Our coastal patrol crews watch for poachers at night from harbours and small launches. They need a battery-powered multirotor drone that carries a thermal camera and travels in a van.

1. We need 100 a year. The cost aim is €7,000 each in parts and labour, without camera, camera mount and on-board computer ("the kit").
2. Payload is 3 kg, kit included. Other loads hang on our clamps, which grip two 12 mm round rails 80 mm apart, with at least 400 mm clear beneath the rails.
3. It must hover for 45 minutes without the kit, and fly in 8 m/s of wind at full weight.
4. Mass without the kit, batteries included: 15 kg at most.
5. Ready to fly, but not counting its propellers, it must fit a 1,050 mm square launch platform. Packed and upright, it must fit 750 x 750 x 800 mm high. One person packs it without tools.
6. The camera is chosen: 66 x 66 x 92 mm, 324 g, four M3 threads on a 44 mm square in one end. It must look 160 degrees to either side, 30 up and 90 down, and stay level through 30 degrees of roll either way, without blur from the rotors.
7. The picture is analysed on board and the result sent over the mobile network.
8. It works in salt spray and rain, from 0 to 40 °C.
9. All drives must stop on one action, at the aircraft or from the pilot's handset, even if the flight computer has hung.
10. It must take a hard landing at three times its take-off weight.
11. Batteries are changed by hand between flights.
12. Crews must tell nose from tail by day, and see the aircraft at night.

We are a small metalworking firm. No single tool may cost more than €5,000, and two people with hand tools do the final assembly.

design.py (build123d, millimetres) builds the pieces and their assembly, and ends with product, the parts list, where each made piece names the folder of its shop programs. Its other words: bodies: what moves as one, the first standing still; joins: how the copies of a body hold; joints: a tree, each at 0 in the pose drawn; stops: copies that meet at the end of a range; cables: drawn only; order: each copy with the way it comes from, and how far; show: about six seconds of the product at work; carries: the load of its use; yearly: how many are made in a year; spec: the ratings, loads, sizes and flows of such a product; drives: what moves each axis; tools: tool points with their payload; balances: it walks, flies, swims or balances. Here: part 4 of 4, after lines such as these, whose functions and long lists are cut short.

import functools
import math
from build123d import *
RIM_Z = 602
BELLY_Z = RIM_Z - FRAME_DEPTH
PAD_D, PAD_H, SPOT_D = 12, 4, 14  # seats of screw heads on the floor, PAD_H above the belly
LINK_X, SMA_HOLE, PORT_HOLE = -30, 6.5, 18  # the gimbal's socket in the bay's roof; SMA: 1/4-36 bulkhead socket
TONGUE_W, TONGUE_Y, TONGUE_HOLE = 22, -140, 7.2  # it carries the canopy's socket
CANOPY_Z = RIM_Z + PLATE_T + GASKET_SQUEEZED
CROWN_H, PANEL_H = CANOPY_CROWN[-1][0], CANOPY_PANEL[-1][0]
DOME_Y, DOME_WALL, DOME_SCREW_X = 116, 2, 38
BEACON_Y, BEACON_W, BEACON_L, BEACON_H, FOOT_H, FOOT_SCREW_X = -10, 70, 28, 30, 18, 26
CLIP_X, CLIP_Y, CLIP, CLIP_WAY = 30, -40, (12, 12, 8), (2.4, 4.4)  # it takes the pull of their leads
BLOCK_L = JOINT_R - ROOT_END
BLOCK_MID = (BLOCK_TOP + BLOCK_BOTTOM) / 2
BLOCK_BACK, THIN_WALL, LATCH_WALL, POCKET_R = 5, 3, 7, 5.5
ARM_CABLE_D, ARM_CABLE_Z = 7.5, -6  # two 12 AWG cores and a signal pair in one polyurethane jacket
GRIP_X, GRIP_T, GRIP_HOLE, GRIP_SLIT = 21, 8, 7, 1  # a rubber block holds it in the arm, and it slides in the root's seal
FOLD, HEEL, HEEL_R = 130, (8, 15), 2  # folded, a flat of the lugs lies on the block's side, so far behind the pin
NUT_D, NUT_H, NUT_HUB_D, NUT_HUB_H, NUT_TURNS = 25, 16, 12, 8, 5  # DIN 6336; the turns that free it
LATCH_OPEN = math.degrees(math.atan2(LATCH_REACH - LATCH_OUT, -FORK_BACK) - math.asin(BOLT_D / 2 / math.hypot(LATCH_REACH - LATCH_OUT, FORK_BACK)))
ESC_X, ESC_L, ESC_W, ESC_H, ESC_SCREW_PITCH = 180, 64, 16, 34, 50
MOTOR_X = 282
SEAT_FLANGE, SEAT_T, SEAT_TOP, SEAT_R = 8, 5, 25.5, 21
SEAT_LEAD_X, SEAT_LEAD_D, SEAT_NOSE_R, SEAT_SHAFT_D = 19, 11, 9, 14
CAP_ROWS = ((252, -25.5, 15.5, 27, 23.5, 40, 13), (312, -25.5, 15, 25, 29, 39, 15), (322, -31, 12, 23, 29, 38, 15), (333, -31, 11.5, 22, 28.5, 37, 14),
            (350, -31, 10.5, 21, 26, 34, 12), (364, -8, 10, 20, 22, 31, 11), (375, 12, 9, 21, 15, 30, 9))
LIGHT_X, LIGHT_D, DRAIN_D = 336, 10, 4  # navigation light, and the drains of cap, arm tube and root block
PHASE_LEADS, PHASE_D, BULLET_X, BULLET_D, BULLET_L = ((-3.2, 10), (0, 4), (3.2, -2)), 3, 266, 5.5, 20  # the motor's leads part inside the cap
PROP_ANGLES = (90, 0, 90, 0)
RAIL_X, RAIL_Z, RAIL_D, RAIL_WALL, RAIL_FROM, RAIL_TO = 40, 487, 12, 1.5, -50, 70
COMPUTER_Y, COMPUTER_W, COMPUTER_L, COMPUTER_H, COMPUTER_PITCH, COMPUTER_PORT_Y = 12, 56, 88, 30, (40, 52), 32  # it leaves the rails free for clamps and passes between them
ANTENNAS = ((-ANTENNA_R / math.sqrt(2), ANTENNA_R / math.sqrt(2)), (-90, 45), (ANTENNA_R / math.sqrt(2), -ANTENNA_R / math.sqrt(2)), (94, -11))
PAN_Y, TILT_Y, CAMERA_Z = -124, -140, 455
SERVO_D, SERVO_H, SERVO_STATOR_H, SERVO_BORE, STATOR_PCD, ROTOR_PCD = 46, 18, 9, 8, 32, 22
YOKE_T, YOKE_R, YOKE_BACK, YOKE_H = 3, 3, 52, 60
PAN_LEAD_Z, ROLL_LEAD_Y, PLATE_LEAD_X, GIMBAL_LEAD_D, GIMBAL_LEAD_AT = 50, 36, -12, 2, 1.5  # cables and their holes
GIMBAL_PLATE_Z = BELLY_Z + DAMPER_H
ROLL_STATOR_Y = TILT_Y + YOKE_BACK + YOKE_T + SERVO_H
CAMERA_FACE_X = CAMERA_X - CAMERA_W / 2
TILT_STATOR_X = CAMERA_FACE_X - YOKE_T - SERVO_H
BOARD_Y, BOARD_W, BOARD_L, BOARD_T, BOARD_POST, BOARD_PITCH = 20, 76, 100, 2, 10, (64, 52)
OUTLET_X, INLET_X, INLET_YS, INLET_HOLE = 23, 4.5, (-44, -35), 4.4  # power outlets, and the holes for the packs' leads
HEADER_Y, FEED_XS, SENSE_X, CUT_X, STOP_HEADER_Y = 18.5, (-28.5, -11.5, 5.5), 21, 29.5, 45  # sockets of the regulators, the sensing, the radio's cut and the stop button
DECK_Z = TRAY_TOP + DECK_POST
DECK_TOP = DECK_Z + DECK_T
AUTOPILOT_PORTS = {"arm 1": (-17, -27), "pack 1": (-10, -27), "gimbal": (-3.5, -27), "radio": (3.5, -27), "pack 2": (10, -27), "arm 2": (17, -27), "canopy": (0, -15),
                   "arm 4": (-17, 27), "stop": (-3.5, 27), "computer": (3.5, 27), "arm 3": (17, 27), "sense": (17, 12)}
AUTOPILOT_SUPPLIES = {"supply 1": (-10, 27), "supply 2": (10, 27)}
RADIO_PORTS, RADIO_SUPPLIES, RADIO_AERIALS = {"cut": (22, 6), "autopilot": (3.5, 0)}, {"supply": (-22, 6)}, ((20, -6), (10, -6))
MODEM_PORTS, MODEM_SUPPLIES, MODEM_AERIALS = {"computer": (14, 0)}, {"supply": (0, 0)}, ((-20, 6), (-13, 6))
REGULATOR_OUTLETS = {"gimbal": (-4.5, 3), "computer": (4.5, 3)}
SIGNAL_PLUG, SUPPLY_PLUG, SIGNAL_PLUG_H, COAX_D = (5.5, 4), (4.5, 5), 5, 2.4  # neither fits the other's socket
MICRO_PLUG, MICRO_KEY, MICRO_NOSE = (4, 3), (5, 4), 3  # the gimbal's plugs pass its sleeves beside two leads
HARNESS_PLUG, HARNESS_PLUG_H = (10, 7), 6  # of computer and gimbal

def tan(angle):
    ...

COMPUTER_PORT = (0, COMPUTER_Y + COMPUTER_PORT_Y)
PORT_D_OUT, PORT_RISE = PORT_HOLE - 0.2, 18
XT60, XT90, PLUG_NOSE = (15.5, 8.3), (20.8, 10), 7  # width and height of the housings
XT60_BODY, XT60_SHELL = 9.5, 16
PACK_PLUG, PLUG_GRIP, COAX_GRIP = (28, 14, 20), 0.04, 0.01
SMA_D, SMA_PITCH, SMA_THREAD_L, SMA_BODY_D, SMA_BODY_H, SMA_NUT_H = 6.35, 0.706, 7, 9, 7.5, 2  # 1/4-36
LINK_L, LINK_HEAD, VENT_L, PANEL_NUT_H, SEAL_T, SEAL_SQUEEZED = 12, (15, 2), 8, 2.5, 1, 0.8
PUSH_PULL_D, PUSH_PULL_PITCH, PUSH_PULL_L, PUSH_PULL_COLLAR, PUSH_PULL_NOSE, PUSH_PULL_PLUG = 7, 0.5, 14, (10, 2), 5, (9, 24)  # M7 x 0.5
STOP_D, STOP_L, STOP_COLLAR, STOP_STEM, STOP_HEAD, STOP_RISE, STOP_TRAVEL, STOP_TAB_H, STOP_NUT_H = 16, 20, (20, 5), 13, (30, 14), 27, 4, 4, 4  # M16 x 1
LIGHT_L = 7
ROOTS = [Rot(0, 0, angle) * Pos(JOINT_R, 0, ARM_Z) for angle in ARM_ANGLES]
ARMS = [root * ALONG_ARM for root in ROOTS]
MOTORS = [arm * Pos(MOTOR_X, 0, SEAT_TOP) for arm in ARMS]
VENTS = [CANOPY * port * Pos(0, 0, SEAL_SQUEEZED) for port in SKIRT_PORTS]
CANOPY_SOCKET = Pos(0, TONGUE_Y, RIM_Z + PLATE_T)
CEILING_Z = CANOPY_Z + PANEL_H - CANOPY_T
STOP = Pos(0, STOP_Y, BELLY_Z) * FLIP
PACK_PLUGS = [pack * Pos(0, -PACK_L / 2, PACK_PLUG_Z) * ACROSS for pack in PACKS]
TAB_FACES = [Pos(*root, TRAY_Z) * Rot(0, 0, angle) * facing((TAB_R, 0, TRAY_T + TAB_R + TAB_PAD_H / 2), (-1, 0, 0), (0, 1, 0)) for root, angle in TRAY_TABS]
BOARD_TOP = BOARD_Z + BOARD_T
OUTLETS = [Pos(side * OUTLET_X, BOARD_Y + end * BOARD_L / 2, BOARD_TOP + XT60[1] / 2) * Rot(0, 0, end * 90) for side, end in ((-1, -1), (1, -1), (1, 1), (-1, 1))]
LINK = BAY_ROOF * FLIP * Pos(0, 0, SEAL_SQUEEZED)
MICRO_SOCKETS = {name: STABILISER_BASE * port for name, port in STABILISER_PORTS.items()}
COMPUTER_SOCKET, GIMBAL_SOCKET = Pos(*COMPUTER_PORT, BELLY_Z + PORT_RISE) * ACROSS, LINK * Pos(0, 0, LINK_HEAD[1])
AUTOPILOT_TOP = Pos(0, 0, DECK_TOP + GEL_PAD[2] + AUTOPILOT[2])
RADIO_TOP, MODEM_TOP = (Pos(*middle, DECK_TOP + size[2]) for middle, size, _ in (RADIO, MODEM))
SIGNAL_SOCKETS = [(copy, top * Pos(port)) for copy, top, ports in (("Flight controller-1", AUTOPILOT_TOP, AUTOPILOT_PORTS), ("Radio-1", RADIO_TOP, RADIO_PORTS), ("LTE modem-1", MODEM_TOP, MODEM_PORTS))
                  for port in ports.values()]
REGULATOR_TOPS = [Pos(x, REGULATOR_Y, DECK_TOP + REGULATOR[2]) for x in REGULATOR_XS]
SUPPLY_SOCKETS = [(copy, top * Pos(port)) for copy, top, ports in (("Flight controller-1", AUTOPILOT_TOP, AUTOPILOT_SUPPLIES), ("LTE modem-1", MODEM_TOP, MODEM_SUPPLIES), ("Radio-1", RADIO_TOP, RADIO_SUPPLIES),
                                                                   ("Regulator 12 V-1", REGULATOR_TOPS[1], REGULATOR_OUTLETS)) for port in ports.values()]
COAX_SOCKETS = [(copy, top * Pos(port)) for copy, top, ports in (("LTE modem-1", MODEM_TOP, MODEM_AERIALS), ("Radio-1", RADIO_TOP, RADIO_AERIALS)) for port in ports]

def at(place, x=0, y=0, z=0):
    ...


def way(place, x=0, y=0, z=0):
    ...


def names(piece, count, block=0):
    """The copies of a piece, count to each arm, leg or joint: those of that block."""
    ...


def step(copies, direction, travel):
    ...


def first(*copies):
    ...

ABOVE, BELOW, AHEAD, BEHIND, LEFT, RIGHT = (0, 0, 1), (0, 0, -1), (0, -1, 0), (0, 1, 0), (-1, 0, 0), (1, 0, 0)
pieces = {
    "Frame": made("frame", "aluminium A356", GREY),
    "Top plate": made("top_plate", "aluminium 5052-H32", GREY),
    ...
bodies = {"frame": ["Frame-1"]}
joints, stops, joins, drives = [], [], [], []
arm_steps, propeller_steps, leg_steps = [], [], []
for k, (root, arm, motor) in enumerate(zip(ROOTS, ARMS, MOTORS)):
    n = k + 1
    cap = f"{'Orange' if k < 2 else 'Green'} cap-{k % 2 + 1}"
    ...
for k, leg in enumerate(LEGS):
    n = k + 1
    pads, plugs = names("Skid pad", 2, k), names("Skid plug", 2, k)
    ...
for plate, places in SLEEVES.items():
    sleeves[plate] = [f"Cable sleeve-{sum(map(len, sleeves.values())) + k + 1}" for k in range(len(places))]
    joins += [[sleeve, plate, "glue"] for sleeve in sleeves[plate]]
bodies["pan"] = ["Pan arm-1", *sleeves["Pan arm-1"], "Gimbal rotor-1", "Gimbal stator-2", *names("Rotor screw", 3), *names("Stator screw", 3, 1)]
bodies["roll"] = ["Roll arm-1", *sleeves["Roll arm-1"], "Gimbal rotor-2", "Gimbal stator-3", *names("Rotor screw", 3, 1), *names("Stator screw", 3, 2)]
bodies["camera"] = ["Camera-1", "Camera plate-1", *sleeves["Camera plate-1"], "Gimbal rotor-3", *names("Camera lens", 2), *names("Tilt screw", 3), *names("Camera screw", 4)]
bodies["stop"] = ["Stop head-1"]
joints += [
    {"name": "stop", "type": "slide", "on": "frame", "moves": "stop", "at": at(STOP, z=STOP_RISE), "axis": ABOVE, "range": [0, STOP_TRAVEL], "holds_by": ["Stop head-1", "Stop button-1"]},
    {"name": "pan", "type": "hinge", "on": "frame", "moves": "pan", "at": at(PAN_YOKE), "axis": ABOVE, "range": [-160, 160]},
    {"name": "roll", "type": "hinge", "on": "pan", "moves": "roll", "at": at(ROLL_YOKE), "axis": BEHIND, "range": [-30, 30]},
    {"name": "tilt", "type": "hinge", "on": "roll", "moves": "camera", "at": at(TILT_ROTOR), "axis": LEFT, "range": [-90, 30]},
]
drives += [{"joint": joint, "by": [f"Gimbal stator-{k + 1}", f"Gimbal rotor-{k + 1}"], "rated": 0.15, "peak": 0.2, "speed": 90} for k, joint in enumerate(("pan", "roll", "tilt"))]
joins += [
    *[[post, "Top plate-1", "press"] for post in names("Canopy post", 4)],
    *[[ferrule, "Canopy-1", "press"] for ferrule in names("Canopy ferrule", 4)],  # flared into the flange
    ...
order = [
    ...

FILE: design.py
    {"group": "gimbal", "steps": [
        first("@Gimbal plate-1"), step(["Gimbal stator-1", "Gimbal rotor-1"], BELOW, 10), step(names("Stator screw", 3), ABOVE, 10),
        step("Gimbal controller-1", ABOVE, 10), *[step(f"Micro plug-{k + 1}", way(place, x=-1), 5) for k, place in enumerate(MICRO_SOCKETS.values())],
        step(names("Damper rubber", 4), BELOW, 25), step("Bay plate-1", BELOW, 15),
        step("@Pan arm-1", BELOW, 20), step(names("Rotor screw", 3), BELOW, 10),
        step(["Gimbal stator-2", "Gimbal rotor-2"], AHEAD, 90), step(names("Stator screw", 3, 1), BEHIND, 10),
        step("@Roll arm-1", AHEAD, 80), step(names("Rotor screw", 3, 1), AHEAD, 90), step("@camera", AHEAD, 90), step(names("Stator screw", 3, 2), LEFT, 10)]},
    step("Harness plug-2", BELOW, 35), step("@gimbal", BELOW, 90), step(names("Bay screw", 4), BELOW, 15),
    *arm_steps,
    {"group": "board", "steps": [first("Power board-1"), step(names("Arm outlet", 4), ABOVE, 10)]},
    {"group": "tray", "steps": [first("Battery tray-1"), *[step(pad, way(face, z=1), 5) for pad, face in zip(names("Tab pad", 6), TAB_FACES)],
                                step(names("Board post", 4) + names("Deck post", 4) + names("Pack pad", 2), ABOVE, 20), step(names("Board screw", 4) + names("Deck screw", 4), BELOW, 10),
                                step("@board", ABOVE, 35), step(names("Board screw", 4, 1), ABOVE, 35)]},
    step("@tray", ABOVE, 70), step(names("Tray screw", 4), ABOVE, 70),
    *[{"put": [plug], "path": [way(place, x=PLUG_NOSE + 1), [0, 0, 60]]} for plug, place in zip(names("Arm plug", 4), OUTLETS)],
    {"group": "deck", "steps": [first("Deck-1"), step(["Radio-1", "LTE modem-1", "Regulator 12 V-1", *names("Regulator 5 V", 2)], ABOVE, 20), step(names("Unit screw", 10), BELOW, 10),
                                step(names("Damping pad", 4), ABOVE, 20), step("Flight controller-1", ABOVE, 20)]},
    step("@deck", ABOVE, 30), step(names("Deck screw", 4, 1), ABOVE, 40),
    step(names("Signal plug", len(SIGNAL_SOCKETS)) + names("Supply plug", len(SUPPLY_SOCKETS)) + names("Coax plug", len(COAX_SOCKETS)), ABOVE, 30),
    {"group": "top", "steps": [first("Top plate-1"), step(names("Canopy post", 4), BELOW, 10), step(["Canopy socket-1", *names("Pilot pin", 2)], ABOVE, 20),
                               step(["Socket nut-1", *names("Pilot screw", 2)], BELOW, 15)]},
    step("@top", ABOVE, 70), step(names("Plate screw", 12), ABOVE, 15), step("Canopy gasket-1", ABOVE, 70),
    *leg_steps, step([*names("LTE antenna", 2), "Control antenna-1", "Telemetry antenna-1"], BELOW, 10),
    step(names("Battery pack", 2), ABOVE, 100), {"put": names("Strap", 4), "in_place": "wound"},
    {"put": names("Pack plug", 2), "path": [[0, -PLUG_NOSE - 1, 0], [0, 0, 70]]}, step("Canopy plug-1", ABOVE, 20),
    {"group": "canopy", "steps": [
        first("Canopy-1"), step("Satellite receiver-1", ABOVE, 20), step(["Receiver dome-1", "Beacon foot-1"], ABOVE, 20), step(names("Cover screw", 4), BELOW, 80), step("Beacon-1", ABOVE, 10),
        step(names("Port seal", 2), way(VENTS[0], z=1), 10), step(names("Vent", 2), way(VENTS[0], z=1), 25), step(names("Panel nut", 2), way(VENTS[0], z=-1), 25), step("Lead clip-1", BELOW, 70),
        *[step([f"Canopy ferrule-{k + 1}", f"Canopy screw-{k + 1}"], ABOVE, 15) for k in range(4)]]},
    step("@canopy", ABOVE, 80),
    *propeller_steps,
]


def lead(diameter, finish, *path):
    """A cable through corner points, each rounded to 3.4 diameters, or through the close points of a curve; a name in the path says on which body the next points lie."""
    body, points = "frame", []
    for item in path:
        if isinstance(item, str):
            body = item
        else:
            points.append((body, Vector(item)))
    legs = [b - a for (_, a), (_, b) in zip(points, points[1:])]
    through = [(*points[0], legs[0].normalized())]
    for (body, corner), one, other in zip(points[1:], legs, legs[1:]):
        before, after = one.normalized(), other.normalized()
        back = 3.4 * diameter * tan(before.get_angle(after) / 2)
        curve = back < 1.5 or (before.get_angle(after) < 60 and 2 * back > min(one.length, other.length))
        through += [(body, corner, (before + after).normalized())] if curve else [(body, corner - before * back, before), (body, corner + after * back, after)]
    through.append((*points[-1], legs[-1].normalized()))
    return {"d": diameter, "finish": finish, "through": [[body, list(point), list(heading)] for body, point, heading in through]}


def arch(start, end, height):
    return start, (*start[:2], height), (*end[:2], height), end


def up_to(point, height):
    return point, (*point[:2], height)


def down_to(point, height):
    return (*point[:2], height), point


def on_regulator(k, y):
    return tuple(at(REGULATOR_TOPS[k], y=y))


def on_board(x, y):
    return x, BOARD_Y + y, BOARD_TOP


def plugged(top, port):
    return tuple(at(top, *port, SIGNAL_PLUG_H))


def autopilot(port):
    return plugged(AUTOPILOT_TOP, {**AUTOPILOT_PORTS, **AUTOPILOT_SUPPLIES}[port])


def outlet_12(port):
    return plugged(REGULATOR_TOPS[1], REGULATOR_OUTLETS[port])


# Supply rails
#   44.4 V  two 12S 11 Ah packs side by side, each with fuse, protection and ideal diode, 30 A hovering and 120 A for seconds together; either alone holds a hover.
#           XT90 plugs, a tight pair of 10 AWG leads from each, soldered to the power board with its shunts.
#   44.4 V  four XT60 outlets, 30 A peak each, switched by the board's three transistors: a 12 AWG cable to each 60 A motor controller, three phase leads with bullet connectors on to the motor.
#           The packs' diodes take no current back, so a slowing rotor feeds only the others: each controller, good for 60 V, coasts above 53 V, under the suppressor's 54.
#   44.4 V  three branches ahead of that switch, each with its own fuse and latching plug: 1 A to each 5 V regulator, 4 A to the 12 V one.
#   5 V     two regulators of 3 A, either enough for the 1.3 A of them all: radio, flight controller, and from the latter satellite receiver and beacon.
#           The radio has its own lead from the first regulator, and a second supply from the flight controller.
#   12 V    one regulator of 5 A, 8 A peak, for the payload only, with three outputs that cut out singly: LTE modem 1 A, computer 2 A, gimbal with camera 5 A.
# Signals
#   Each motor controller has a signal pair in its arm's cable, from the flight controller, and feeds its arm's navigation light. The rotors have no encoders or brakes.
#   Each pack reports its charge, cells and temperature through the signal pins of its plug.
#   The gimbal's controller steers the three motors, each with its own encoder and driver, by the inertial sensor in the camera. Their leads pass the hollow shafts, and one plug in the bay frees the whole gimbal.
#   The stop button and the radio's own switch output each ground the transistors' gates, which cuts all four drives without the flight controller; a broken lead stops nothing in flight.
#   The sensing lead also carries the voltage behind the transistors, by which the flight controller tests them before every start.
#   The button's second contact tells the flight controller, which starts nothing until the pilot arms it again. Packs and canopy are handled with the button latched.
#   Receiver and beacon share one push-pull plug on the top plate. Their leads lie in a loop over a pack, so that the canopy lifts 150 mm.
# A lead of several cores is drawn as one cable
RED, BLUE, WIRE = "red rubber", "blue rubber", "black rubber"
FRONT_WAY, REAR_WAY, FLOOR_WAY = -104, 143, BELLY_Z + PAD_H + 4.5  # where cables pass the ends of the packs, and under the tray
DECK_WAYS = (-95, 134)  # where thin leads rise past the ends of the deck
LOW, HIGH, LOOPS = DECK_TOP + 44, DECK_TOP + 52, DECK_TOP + 62  # cables arch over the units on the deck
YOKE_WAY_Z, YOKE_WAY_Y = CAMERA_Z + PAN_LEAD_Z + 1, TILT_Y + YOKE_BACK - 7.5
PACK_LEAD_D, PACK_LEAD_ZS = 5, (581, 574.5)  # the two pairs cross one above the other
HAIRPIN_XS, HAIRPIN_ZS, HAIRPIN_L = (117, 146), (566, 554, 549, 603), 85  # each arm's cable lies in a hairpin beside a pack, which gives 60 mm; folding the arm takes 53
HARNESS_Z = BELLY_Z + PORT_RISE + HARNESS_PLUG_H / 2


def from_pack(k, pole):
    """Down from a pack's plug, inward, and back under the deck to the board."""
    side, height = 2 * k - 1, PACK_LEAD_ZS[k]
    x, y, z = at(PACK_PLUGS[k], side * pole * 2.7 - PACK_PLUG[1] / 2, 0, -PACK_PLUG[2] / 2)
    return (x, y, z), (x, y, height), (pole * INLET_X, y, height), *down_to(on_board(pole * INLET_X, INLET_YS[1 - k]), height)


def from_computer(x, height):
    """Under the board to the rear, and up."""
    return (x, COMPUTER_PORT[1] + HARNESS_PLUG[1] / 2, HARNESS_Z), *up_to((x + 10, DECK_WAYS[1], HARNESS_Z), height)


def from_link(x, height):
    return up_to(at(LINK, x, 0, -LINK_L), height)


def from_canopy(rise):
    """From the plug through the loop and the clip."""
    x, y, z = at(CANOPY_SOCKET, -rise, 0, PUSH_PULL_COLLAR[1] + PUSH_PULL_PLUG[1])
    clip_z = CEILING_Z - CLIP[2] / 2 + rise
    return (x, y, z), (x, y, HIGH + rise), (85, -105, LOOPS + rise), (85, CLIP_Y - 20, LOOPS + rise), (CLIP_X + 15, CLIP_Y - 20, clip_z), (CLIP_X, CLIP_Y - 20, clip_z), (CLIP_X, CLIP_Y + 14, clip_z)


def from_stabiliser(port, reach=3):
    return [at(MICRO_SOCKETS[port], -MICRO_NOSE - x) for x in (0, reach)]


def through_pan(port, i, j):
    """From the gimbal's controller down through the pan motor, then back under the pan arm."""
    x, y = i * GIMBAL_LEAD_AT, PAN_Y + j * GIMBAL_LEAD_AT
    return *from_stabiliser(port), (x, y, STABILISER_WAY_Z), (x, y, GIMBAL_PLATE_Z), "pan", (x, y, YOKE_WAY_Z + 4.5 + j), (x, ROLL_STATOR_Y - 22, YOKE_WAY_Z + 1)


def through_roll(i):
    """Round the back of the pan arm, through the roll motor, and along the roll arm."""
    x = i * GIMBAL_LEAD_AT
    return (x, ROLL_STATOR_Y + 11, YOKE_WAY_Z - 1), (x, ROLL_STATOR_Y + 11, CAMERA_Z + x), (x, ROLL_STATOR_Y, CAMERA_Z + x), "roll", (x, YOKE_WAY_Y, CAMERA_Z + x)


def from_antenna(k, dx, dy, reach, height):
    """Out of the socket's side, and up."""
    x, y = ANTENNAS[k]
    return (x + dx * SMA_BODY_D / 2, y + dy * SMA_BODY_D / 2, FLOOR_WAY), *up_to((x + dx * reach, y + dy * reach, FLOOR_WAY), height)


STABILISER_WAY_Z = MICRO_SOCKETS["pan"].position.Z
cables = [
    *[lead(PACK_LEAD_D, finish, *from_pack(k, pole)) for k in range(2) for pole, finish in ((1, RED), (-1, WIRE))],
    *[lead(2, BLUE, *[at(PACK_PLUGS[k], -PACK_PLUG[1] / 2, side * y) for y in (PACK_PLUG[0] / 2, 46)], (side * 10, -45, LOW), *down_to(autopilot(f"pack {k + 1}"), LOW)) for k, side in enumerate((-1, 1))],
    *[lead(2.5, RED, *arch(on_board(x, HEADER_Y), on_regulator(k, -8), LOW - 18)) for k, x in enumerate(FEED_XS)],
    lead(2, WIRE, *arch(on_board(SENSE_X, HEADER_Y), autopilot("sense"), LOW - 3)),
    lead(2, WIRE, *arch(on_board(CUT_X, HEADER_Y), plugged(RADIO_TOP, RADIO_PORTS["cut"]), LOW - 13)),
    lead(2, WIRE, *arch(at(STOP, -STOP_D / 4, STOP_D / 4, -STOP_L - STOP_TAB_H), on_board(0, STOP_HEADER_Y), BOARD_TOP + 15)),
    lead(2, WIRE, *arch(at(STOP, STOP_D / 4, STOP_D / 4, -STOP_L - STOP_TAB_H), autopilot("stop"), HIGH)),
    *[lead(2.5, RED, *arch(on_regulator(2 * k, 10), autopilot(f"supply {k + 1}"), LOW)) for k in range(2)],
    lead(2, RED, *arch(on_regulator(1, 12), plugged(MODEM_TOP, MODEM_SUPPLIES["supply"]), LOW - 14)),
    lead(2, WIRE, *arch(autopilot("radio"), plugged(RADIO_TOP, RADIO_PORTS["autopilot"]), LOW)),
    lead(2, RED, *arch(on_regulator(0, 1), plugged(RADIO_TOP, RADIO_SUPPLIES["supply"]), LOW - 13)),
    lead(2, WIRE, *from_computer(-3, HIGH + 4), *down_to(autopilot("computer"), HIGH + 4)),
    lead(2.5, RED, *from_computer(0, LOW), *down_to(outlet_12("computer"), LOW)),
    lead(2.5, BLUE, *from_computer(3, LOW - 12), *down_to(plugged(MODEM_TOP, MODEM_PORTS["computer"]), LOW - 12)),
    lead(2, WIRE, *arch(at(CANOPY_SOCKET, z=-PUSH_PULL_L), (0, TONGUE_Y + 20, RIM_Z), DECK_Z - 5), (0, TONGUE_Y + 20, HIGH), *down_to(autopilot("canopy"), HIGH)),
    lead(2, WIRE, *from_canopy(-1), (CLIP_X + 4, 50, LOOPS + 12), (0, 90, LOOPS + 2), *down_to((0, DOME_Y, CANOPY_Z + CROWN_H), LOOPS + 2)),
    lead(2, WIRE, *from_canopy(1), *down_to((0, BEACON_Y, CANOPY_Z + PANEL_H + FOOT_H), CEILING_Z - 4)),
    lead(2, WIRE, *from_antenna(0, 0, 1, 12, RIM_Z - 6), (-100, DECK_WAYS[1], RIM_Z - 6), (-24, DECK_WAYS[1], LOW - 12), *down_to(plugged(MODEM_TOP, MODEM_AERIALS[0]), LOW - 12)),
    lead(2, WIRE, *from_antenna(1, -1, 0, 27, RIM_Z - 2), (-117, DECK_WAYS[1] - 20, RIM_Z - 2), (-105, DECK_WAYS[1] + 4, LOW - 16), (-10, DECK_WAYS[1] + 4, LOW - 8), *down_to(plugged(MODEM_TOP, MODEM_AERIALS[1]), LOW - 8)),
    lead(2, WIRE, *from_antenna(2, -1, 0, 19, DECK_Z), *up_to((24, -118, DECK_Z), LOW - 14), *down_to(plugged(RADIO_TOP, RADIO_AERIALS[0]), LOW - 14)),
    lead(2, WIRE, *from_antenna(3, 1, 0, 23, DECK_Z + 5), (117, -110, DECK_Z + 5), *up_to((10, -110, DECK_Z + 5), LOW - 14), *down_to(plugged(RADIO_TOP, RADIO_AERIALS[1]), LOW - 14)),
    lead(2.5, RED, *from_link(-3, LOOPS), *down_to(outlet_12("gimbal"), LOOPS)),
    lead(2, WIRE, *from_link(0, HIGH + 4), *down_to(autopilot("gimbal"), HIGH + 4)),
    lead(2, BLUE, *from_link(3, 574), (-10, -108, 574), (-10, -78, HARNESS_Z), (-10, 10, HARNESS_Z), (0, 28, HARNESS_Z), (0, COMPUTER_PORT[1] - HARNESS_PLUG[1] / 2, HARNESS_Z)),
    lead(2.5, WIRE, *from_stabiliser("link", 9), (LINK_X, PAN_Y + 22, STABILISER_WAY_Z), at(GIMBAL_SOCKET, 0, -HARNESS_PLUG[0] / 2, HARNESS_PLUG_H / 2)),
    lead(GIMBAL_LEAD_D, WIRE, *from_stabiliser("pan", 8), (PLATE_LEAD_X, PAN_Y - 21, STABILISER_WAY_Z), *down_to((PLATE_LEAD_X, PAN_Y, GIMBAL_PLATE_Z), STABILISER_WAY_Z)),
    lead(GIMBAL_LEAD_D, WIRE, *through_pan("roll", 1, 1)[:-1], *down_to((4.5, ROLL_STATOR_Y - 5, CAMERA_Z + SERVO_D / 2 - 0.4), YOKE_WAY_Z + 5.5)),
    lead(GIMBAL_LEAD_D, WIRE, *through_pan("tilt", 1, -1), *through_roll(1), (TILT_STATOR_X + 5, YOKE_WAY_Y, CAMERA_Z + 4), (TILT_STATOR_X + 5, TILT_Y + SERVO_D / 2 - 0.3, CAMERA_Z + 4)),
    lead(GIMBAL_LEAD_D, BLUE, *through_pan("camera", -1, -1), *through_roll(-1), (TILT_STATOR_X + 15, YOKE_WAY_Y, CAMERA_Z - GIMBAL_LEAD_AT), (TILT_STATOR_X + 4, TILT_Y + ROLL_LEAD_Y, CAMERA_Z),
         (TILT_STATOR_X - 11, TILT_Y + ROLL_LEAD_Y, CAMERA_Z), (TILT_STATOR_X - 11, TILT_Y, CAMERA_Z), (TILT_STATOR_X, TILT_Y, CAMERA_Z), "camera", (CAMERA_FACE_X, TILT_Y, CAMERA_Z)),
]
for k, (outlet, root, arm) in enumerate(zip(OUTLETS, ROOTS, ARMS)):
    x, y, z = at(outlet, XT60_SHELL)
    side, turn = math.copysign(1, x), FRONT_WAY if k < 2 else REAR_WAY
    (inner, outer), bight = (side * x for x in HAIRPIN_XS), turn - math.copysign(HAIRPIN_L, turn)
    cables.append(lead(ARM_CABLE_D, WIRE, (x, y, z), *zip((x, inner, inner, outer), (turn, turn, bight, bight), HAIRPIN_ZS), *[at(root, -BLOCK_L + along, 0, BLOCK_MID) for along in (-34, BLOCK_BACK)],
                       f"arm {k + 1}", *[at(arm, along, 0, ARM_CABLE_Z) for along in (GRIP_X, ESC_X - ESC_L / 2)]))
    end = autopilot(f"arm {k + 1}")
    cables.append(lead(2, BLUE, (end[0], y, z), *arch((end[0], DECK_WAYS[k // 2], z), end, HIGH)))
    controller_end, phase_x = ESC_X + ESC_L / 2, MOTOR_X + SEAT_LEAD_X
    cables += [lead(PHASE_D, WIRE, f"arm {k + 1}", *[at(arm, x, y, z) for x in (controller_end, BULLET_X + BULLET_L / 2, phase_x)], at(arm, phase_x, y, SEAT_TOP)) for y, z in PHASE_LEADS]
    cables.append(lead(2, RED, f"arm {k + 1}", at(arm, controller_end, 0, -8), at(arm, LIGHT_X, 0, -8), at(arm, LIGHT_X, 0, CAP_ROWS[3][1] + LIGHT_L)))


def rotors(turns):
    return {f"rotor {k + 1}": (-1) ** k * 360 * turns for k in range(4)}


def each(joint, value, count=4):
    return {f"{joint} {k + 1}": value for k in range(count)}


def blades_folded(angle):
    return {f"blade {k + 1}": (-1) ** k * angle for k in range(8)}


product = {
    "name": "Coastal patrol quadcopter",
    "yearly": 100,
    "pieces": pieces,
    "bodies": bodies,
    "joins": joins,
    "joints": joints,
    "stops": stops,
    "drives": drives,
    "tools": [{"on": "Payload rail-1", "at": [0, COMPUTER_Y, RAIL_Z], "payload_kg": 3}],  # the 3 kg include camera, gimbal and computer, 1.2 kg, when these are fitted
    "balances": True,
    "carries": [{"on": names("Payload rail", 2), "newtons": 30}],
    "cables": cables,
    "order": order,
    "show": [
        {"move": {**rotors(3), "pan": -70, "tilt": -35, "roll": -30}, "seconds": 1, "steady": True},
        {"move": {**rotors(7), "pan": 100, "tilt": -60, "roll": 25}, "seconds": 1.4, "steady": True},
        {"move": {**rotors(10), "pan": 0, "tilt": 0, "roll": 0}, "seconds": 1, "steady": True},
        {"move": {"stop": STOP_TRAVEL, **each("nut", 360 * NUT_TURNS), **{name: turned + 90 - angle for (name, turned), angle in zip(rotors(10).items(), PROP_ANGLES)}}, "seconds": 0.4},
        {"move": {**each("latch", LATCH_OPEN), **blades_folded(90)}, "seconds": 0.6},
        {"move": each("fold", FOLD), "seconds": 1},
        {"move": each("fold", 0), "seconds": 1},
        {"move": {**each("latch", 0), **blades_folded(0)}, "seconds": 0.5},
        {"move": {**each("nut", 0), "stop": 0}, "seconds": 0.3},
    ],
    "spec": {"grams": 13600, "volts": 44.4, "watts": 1200, "run_hours": 0.75,  # hovering, without camera, gimbal and computer
             "loads": [{"on": f"Motor seat-{k + 1}", "newtons": 85, "way": way(motor, z=1), "at": at(motor)} for k, motor in enumerate(MOTORS)]},
}
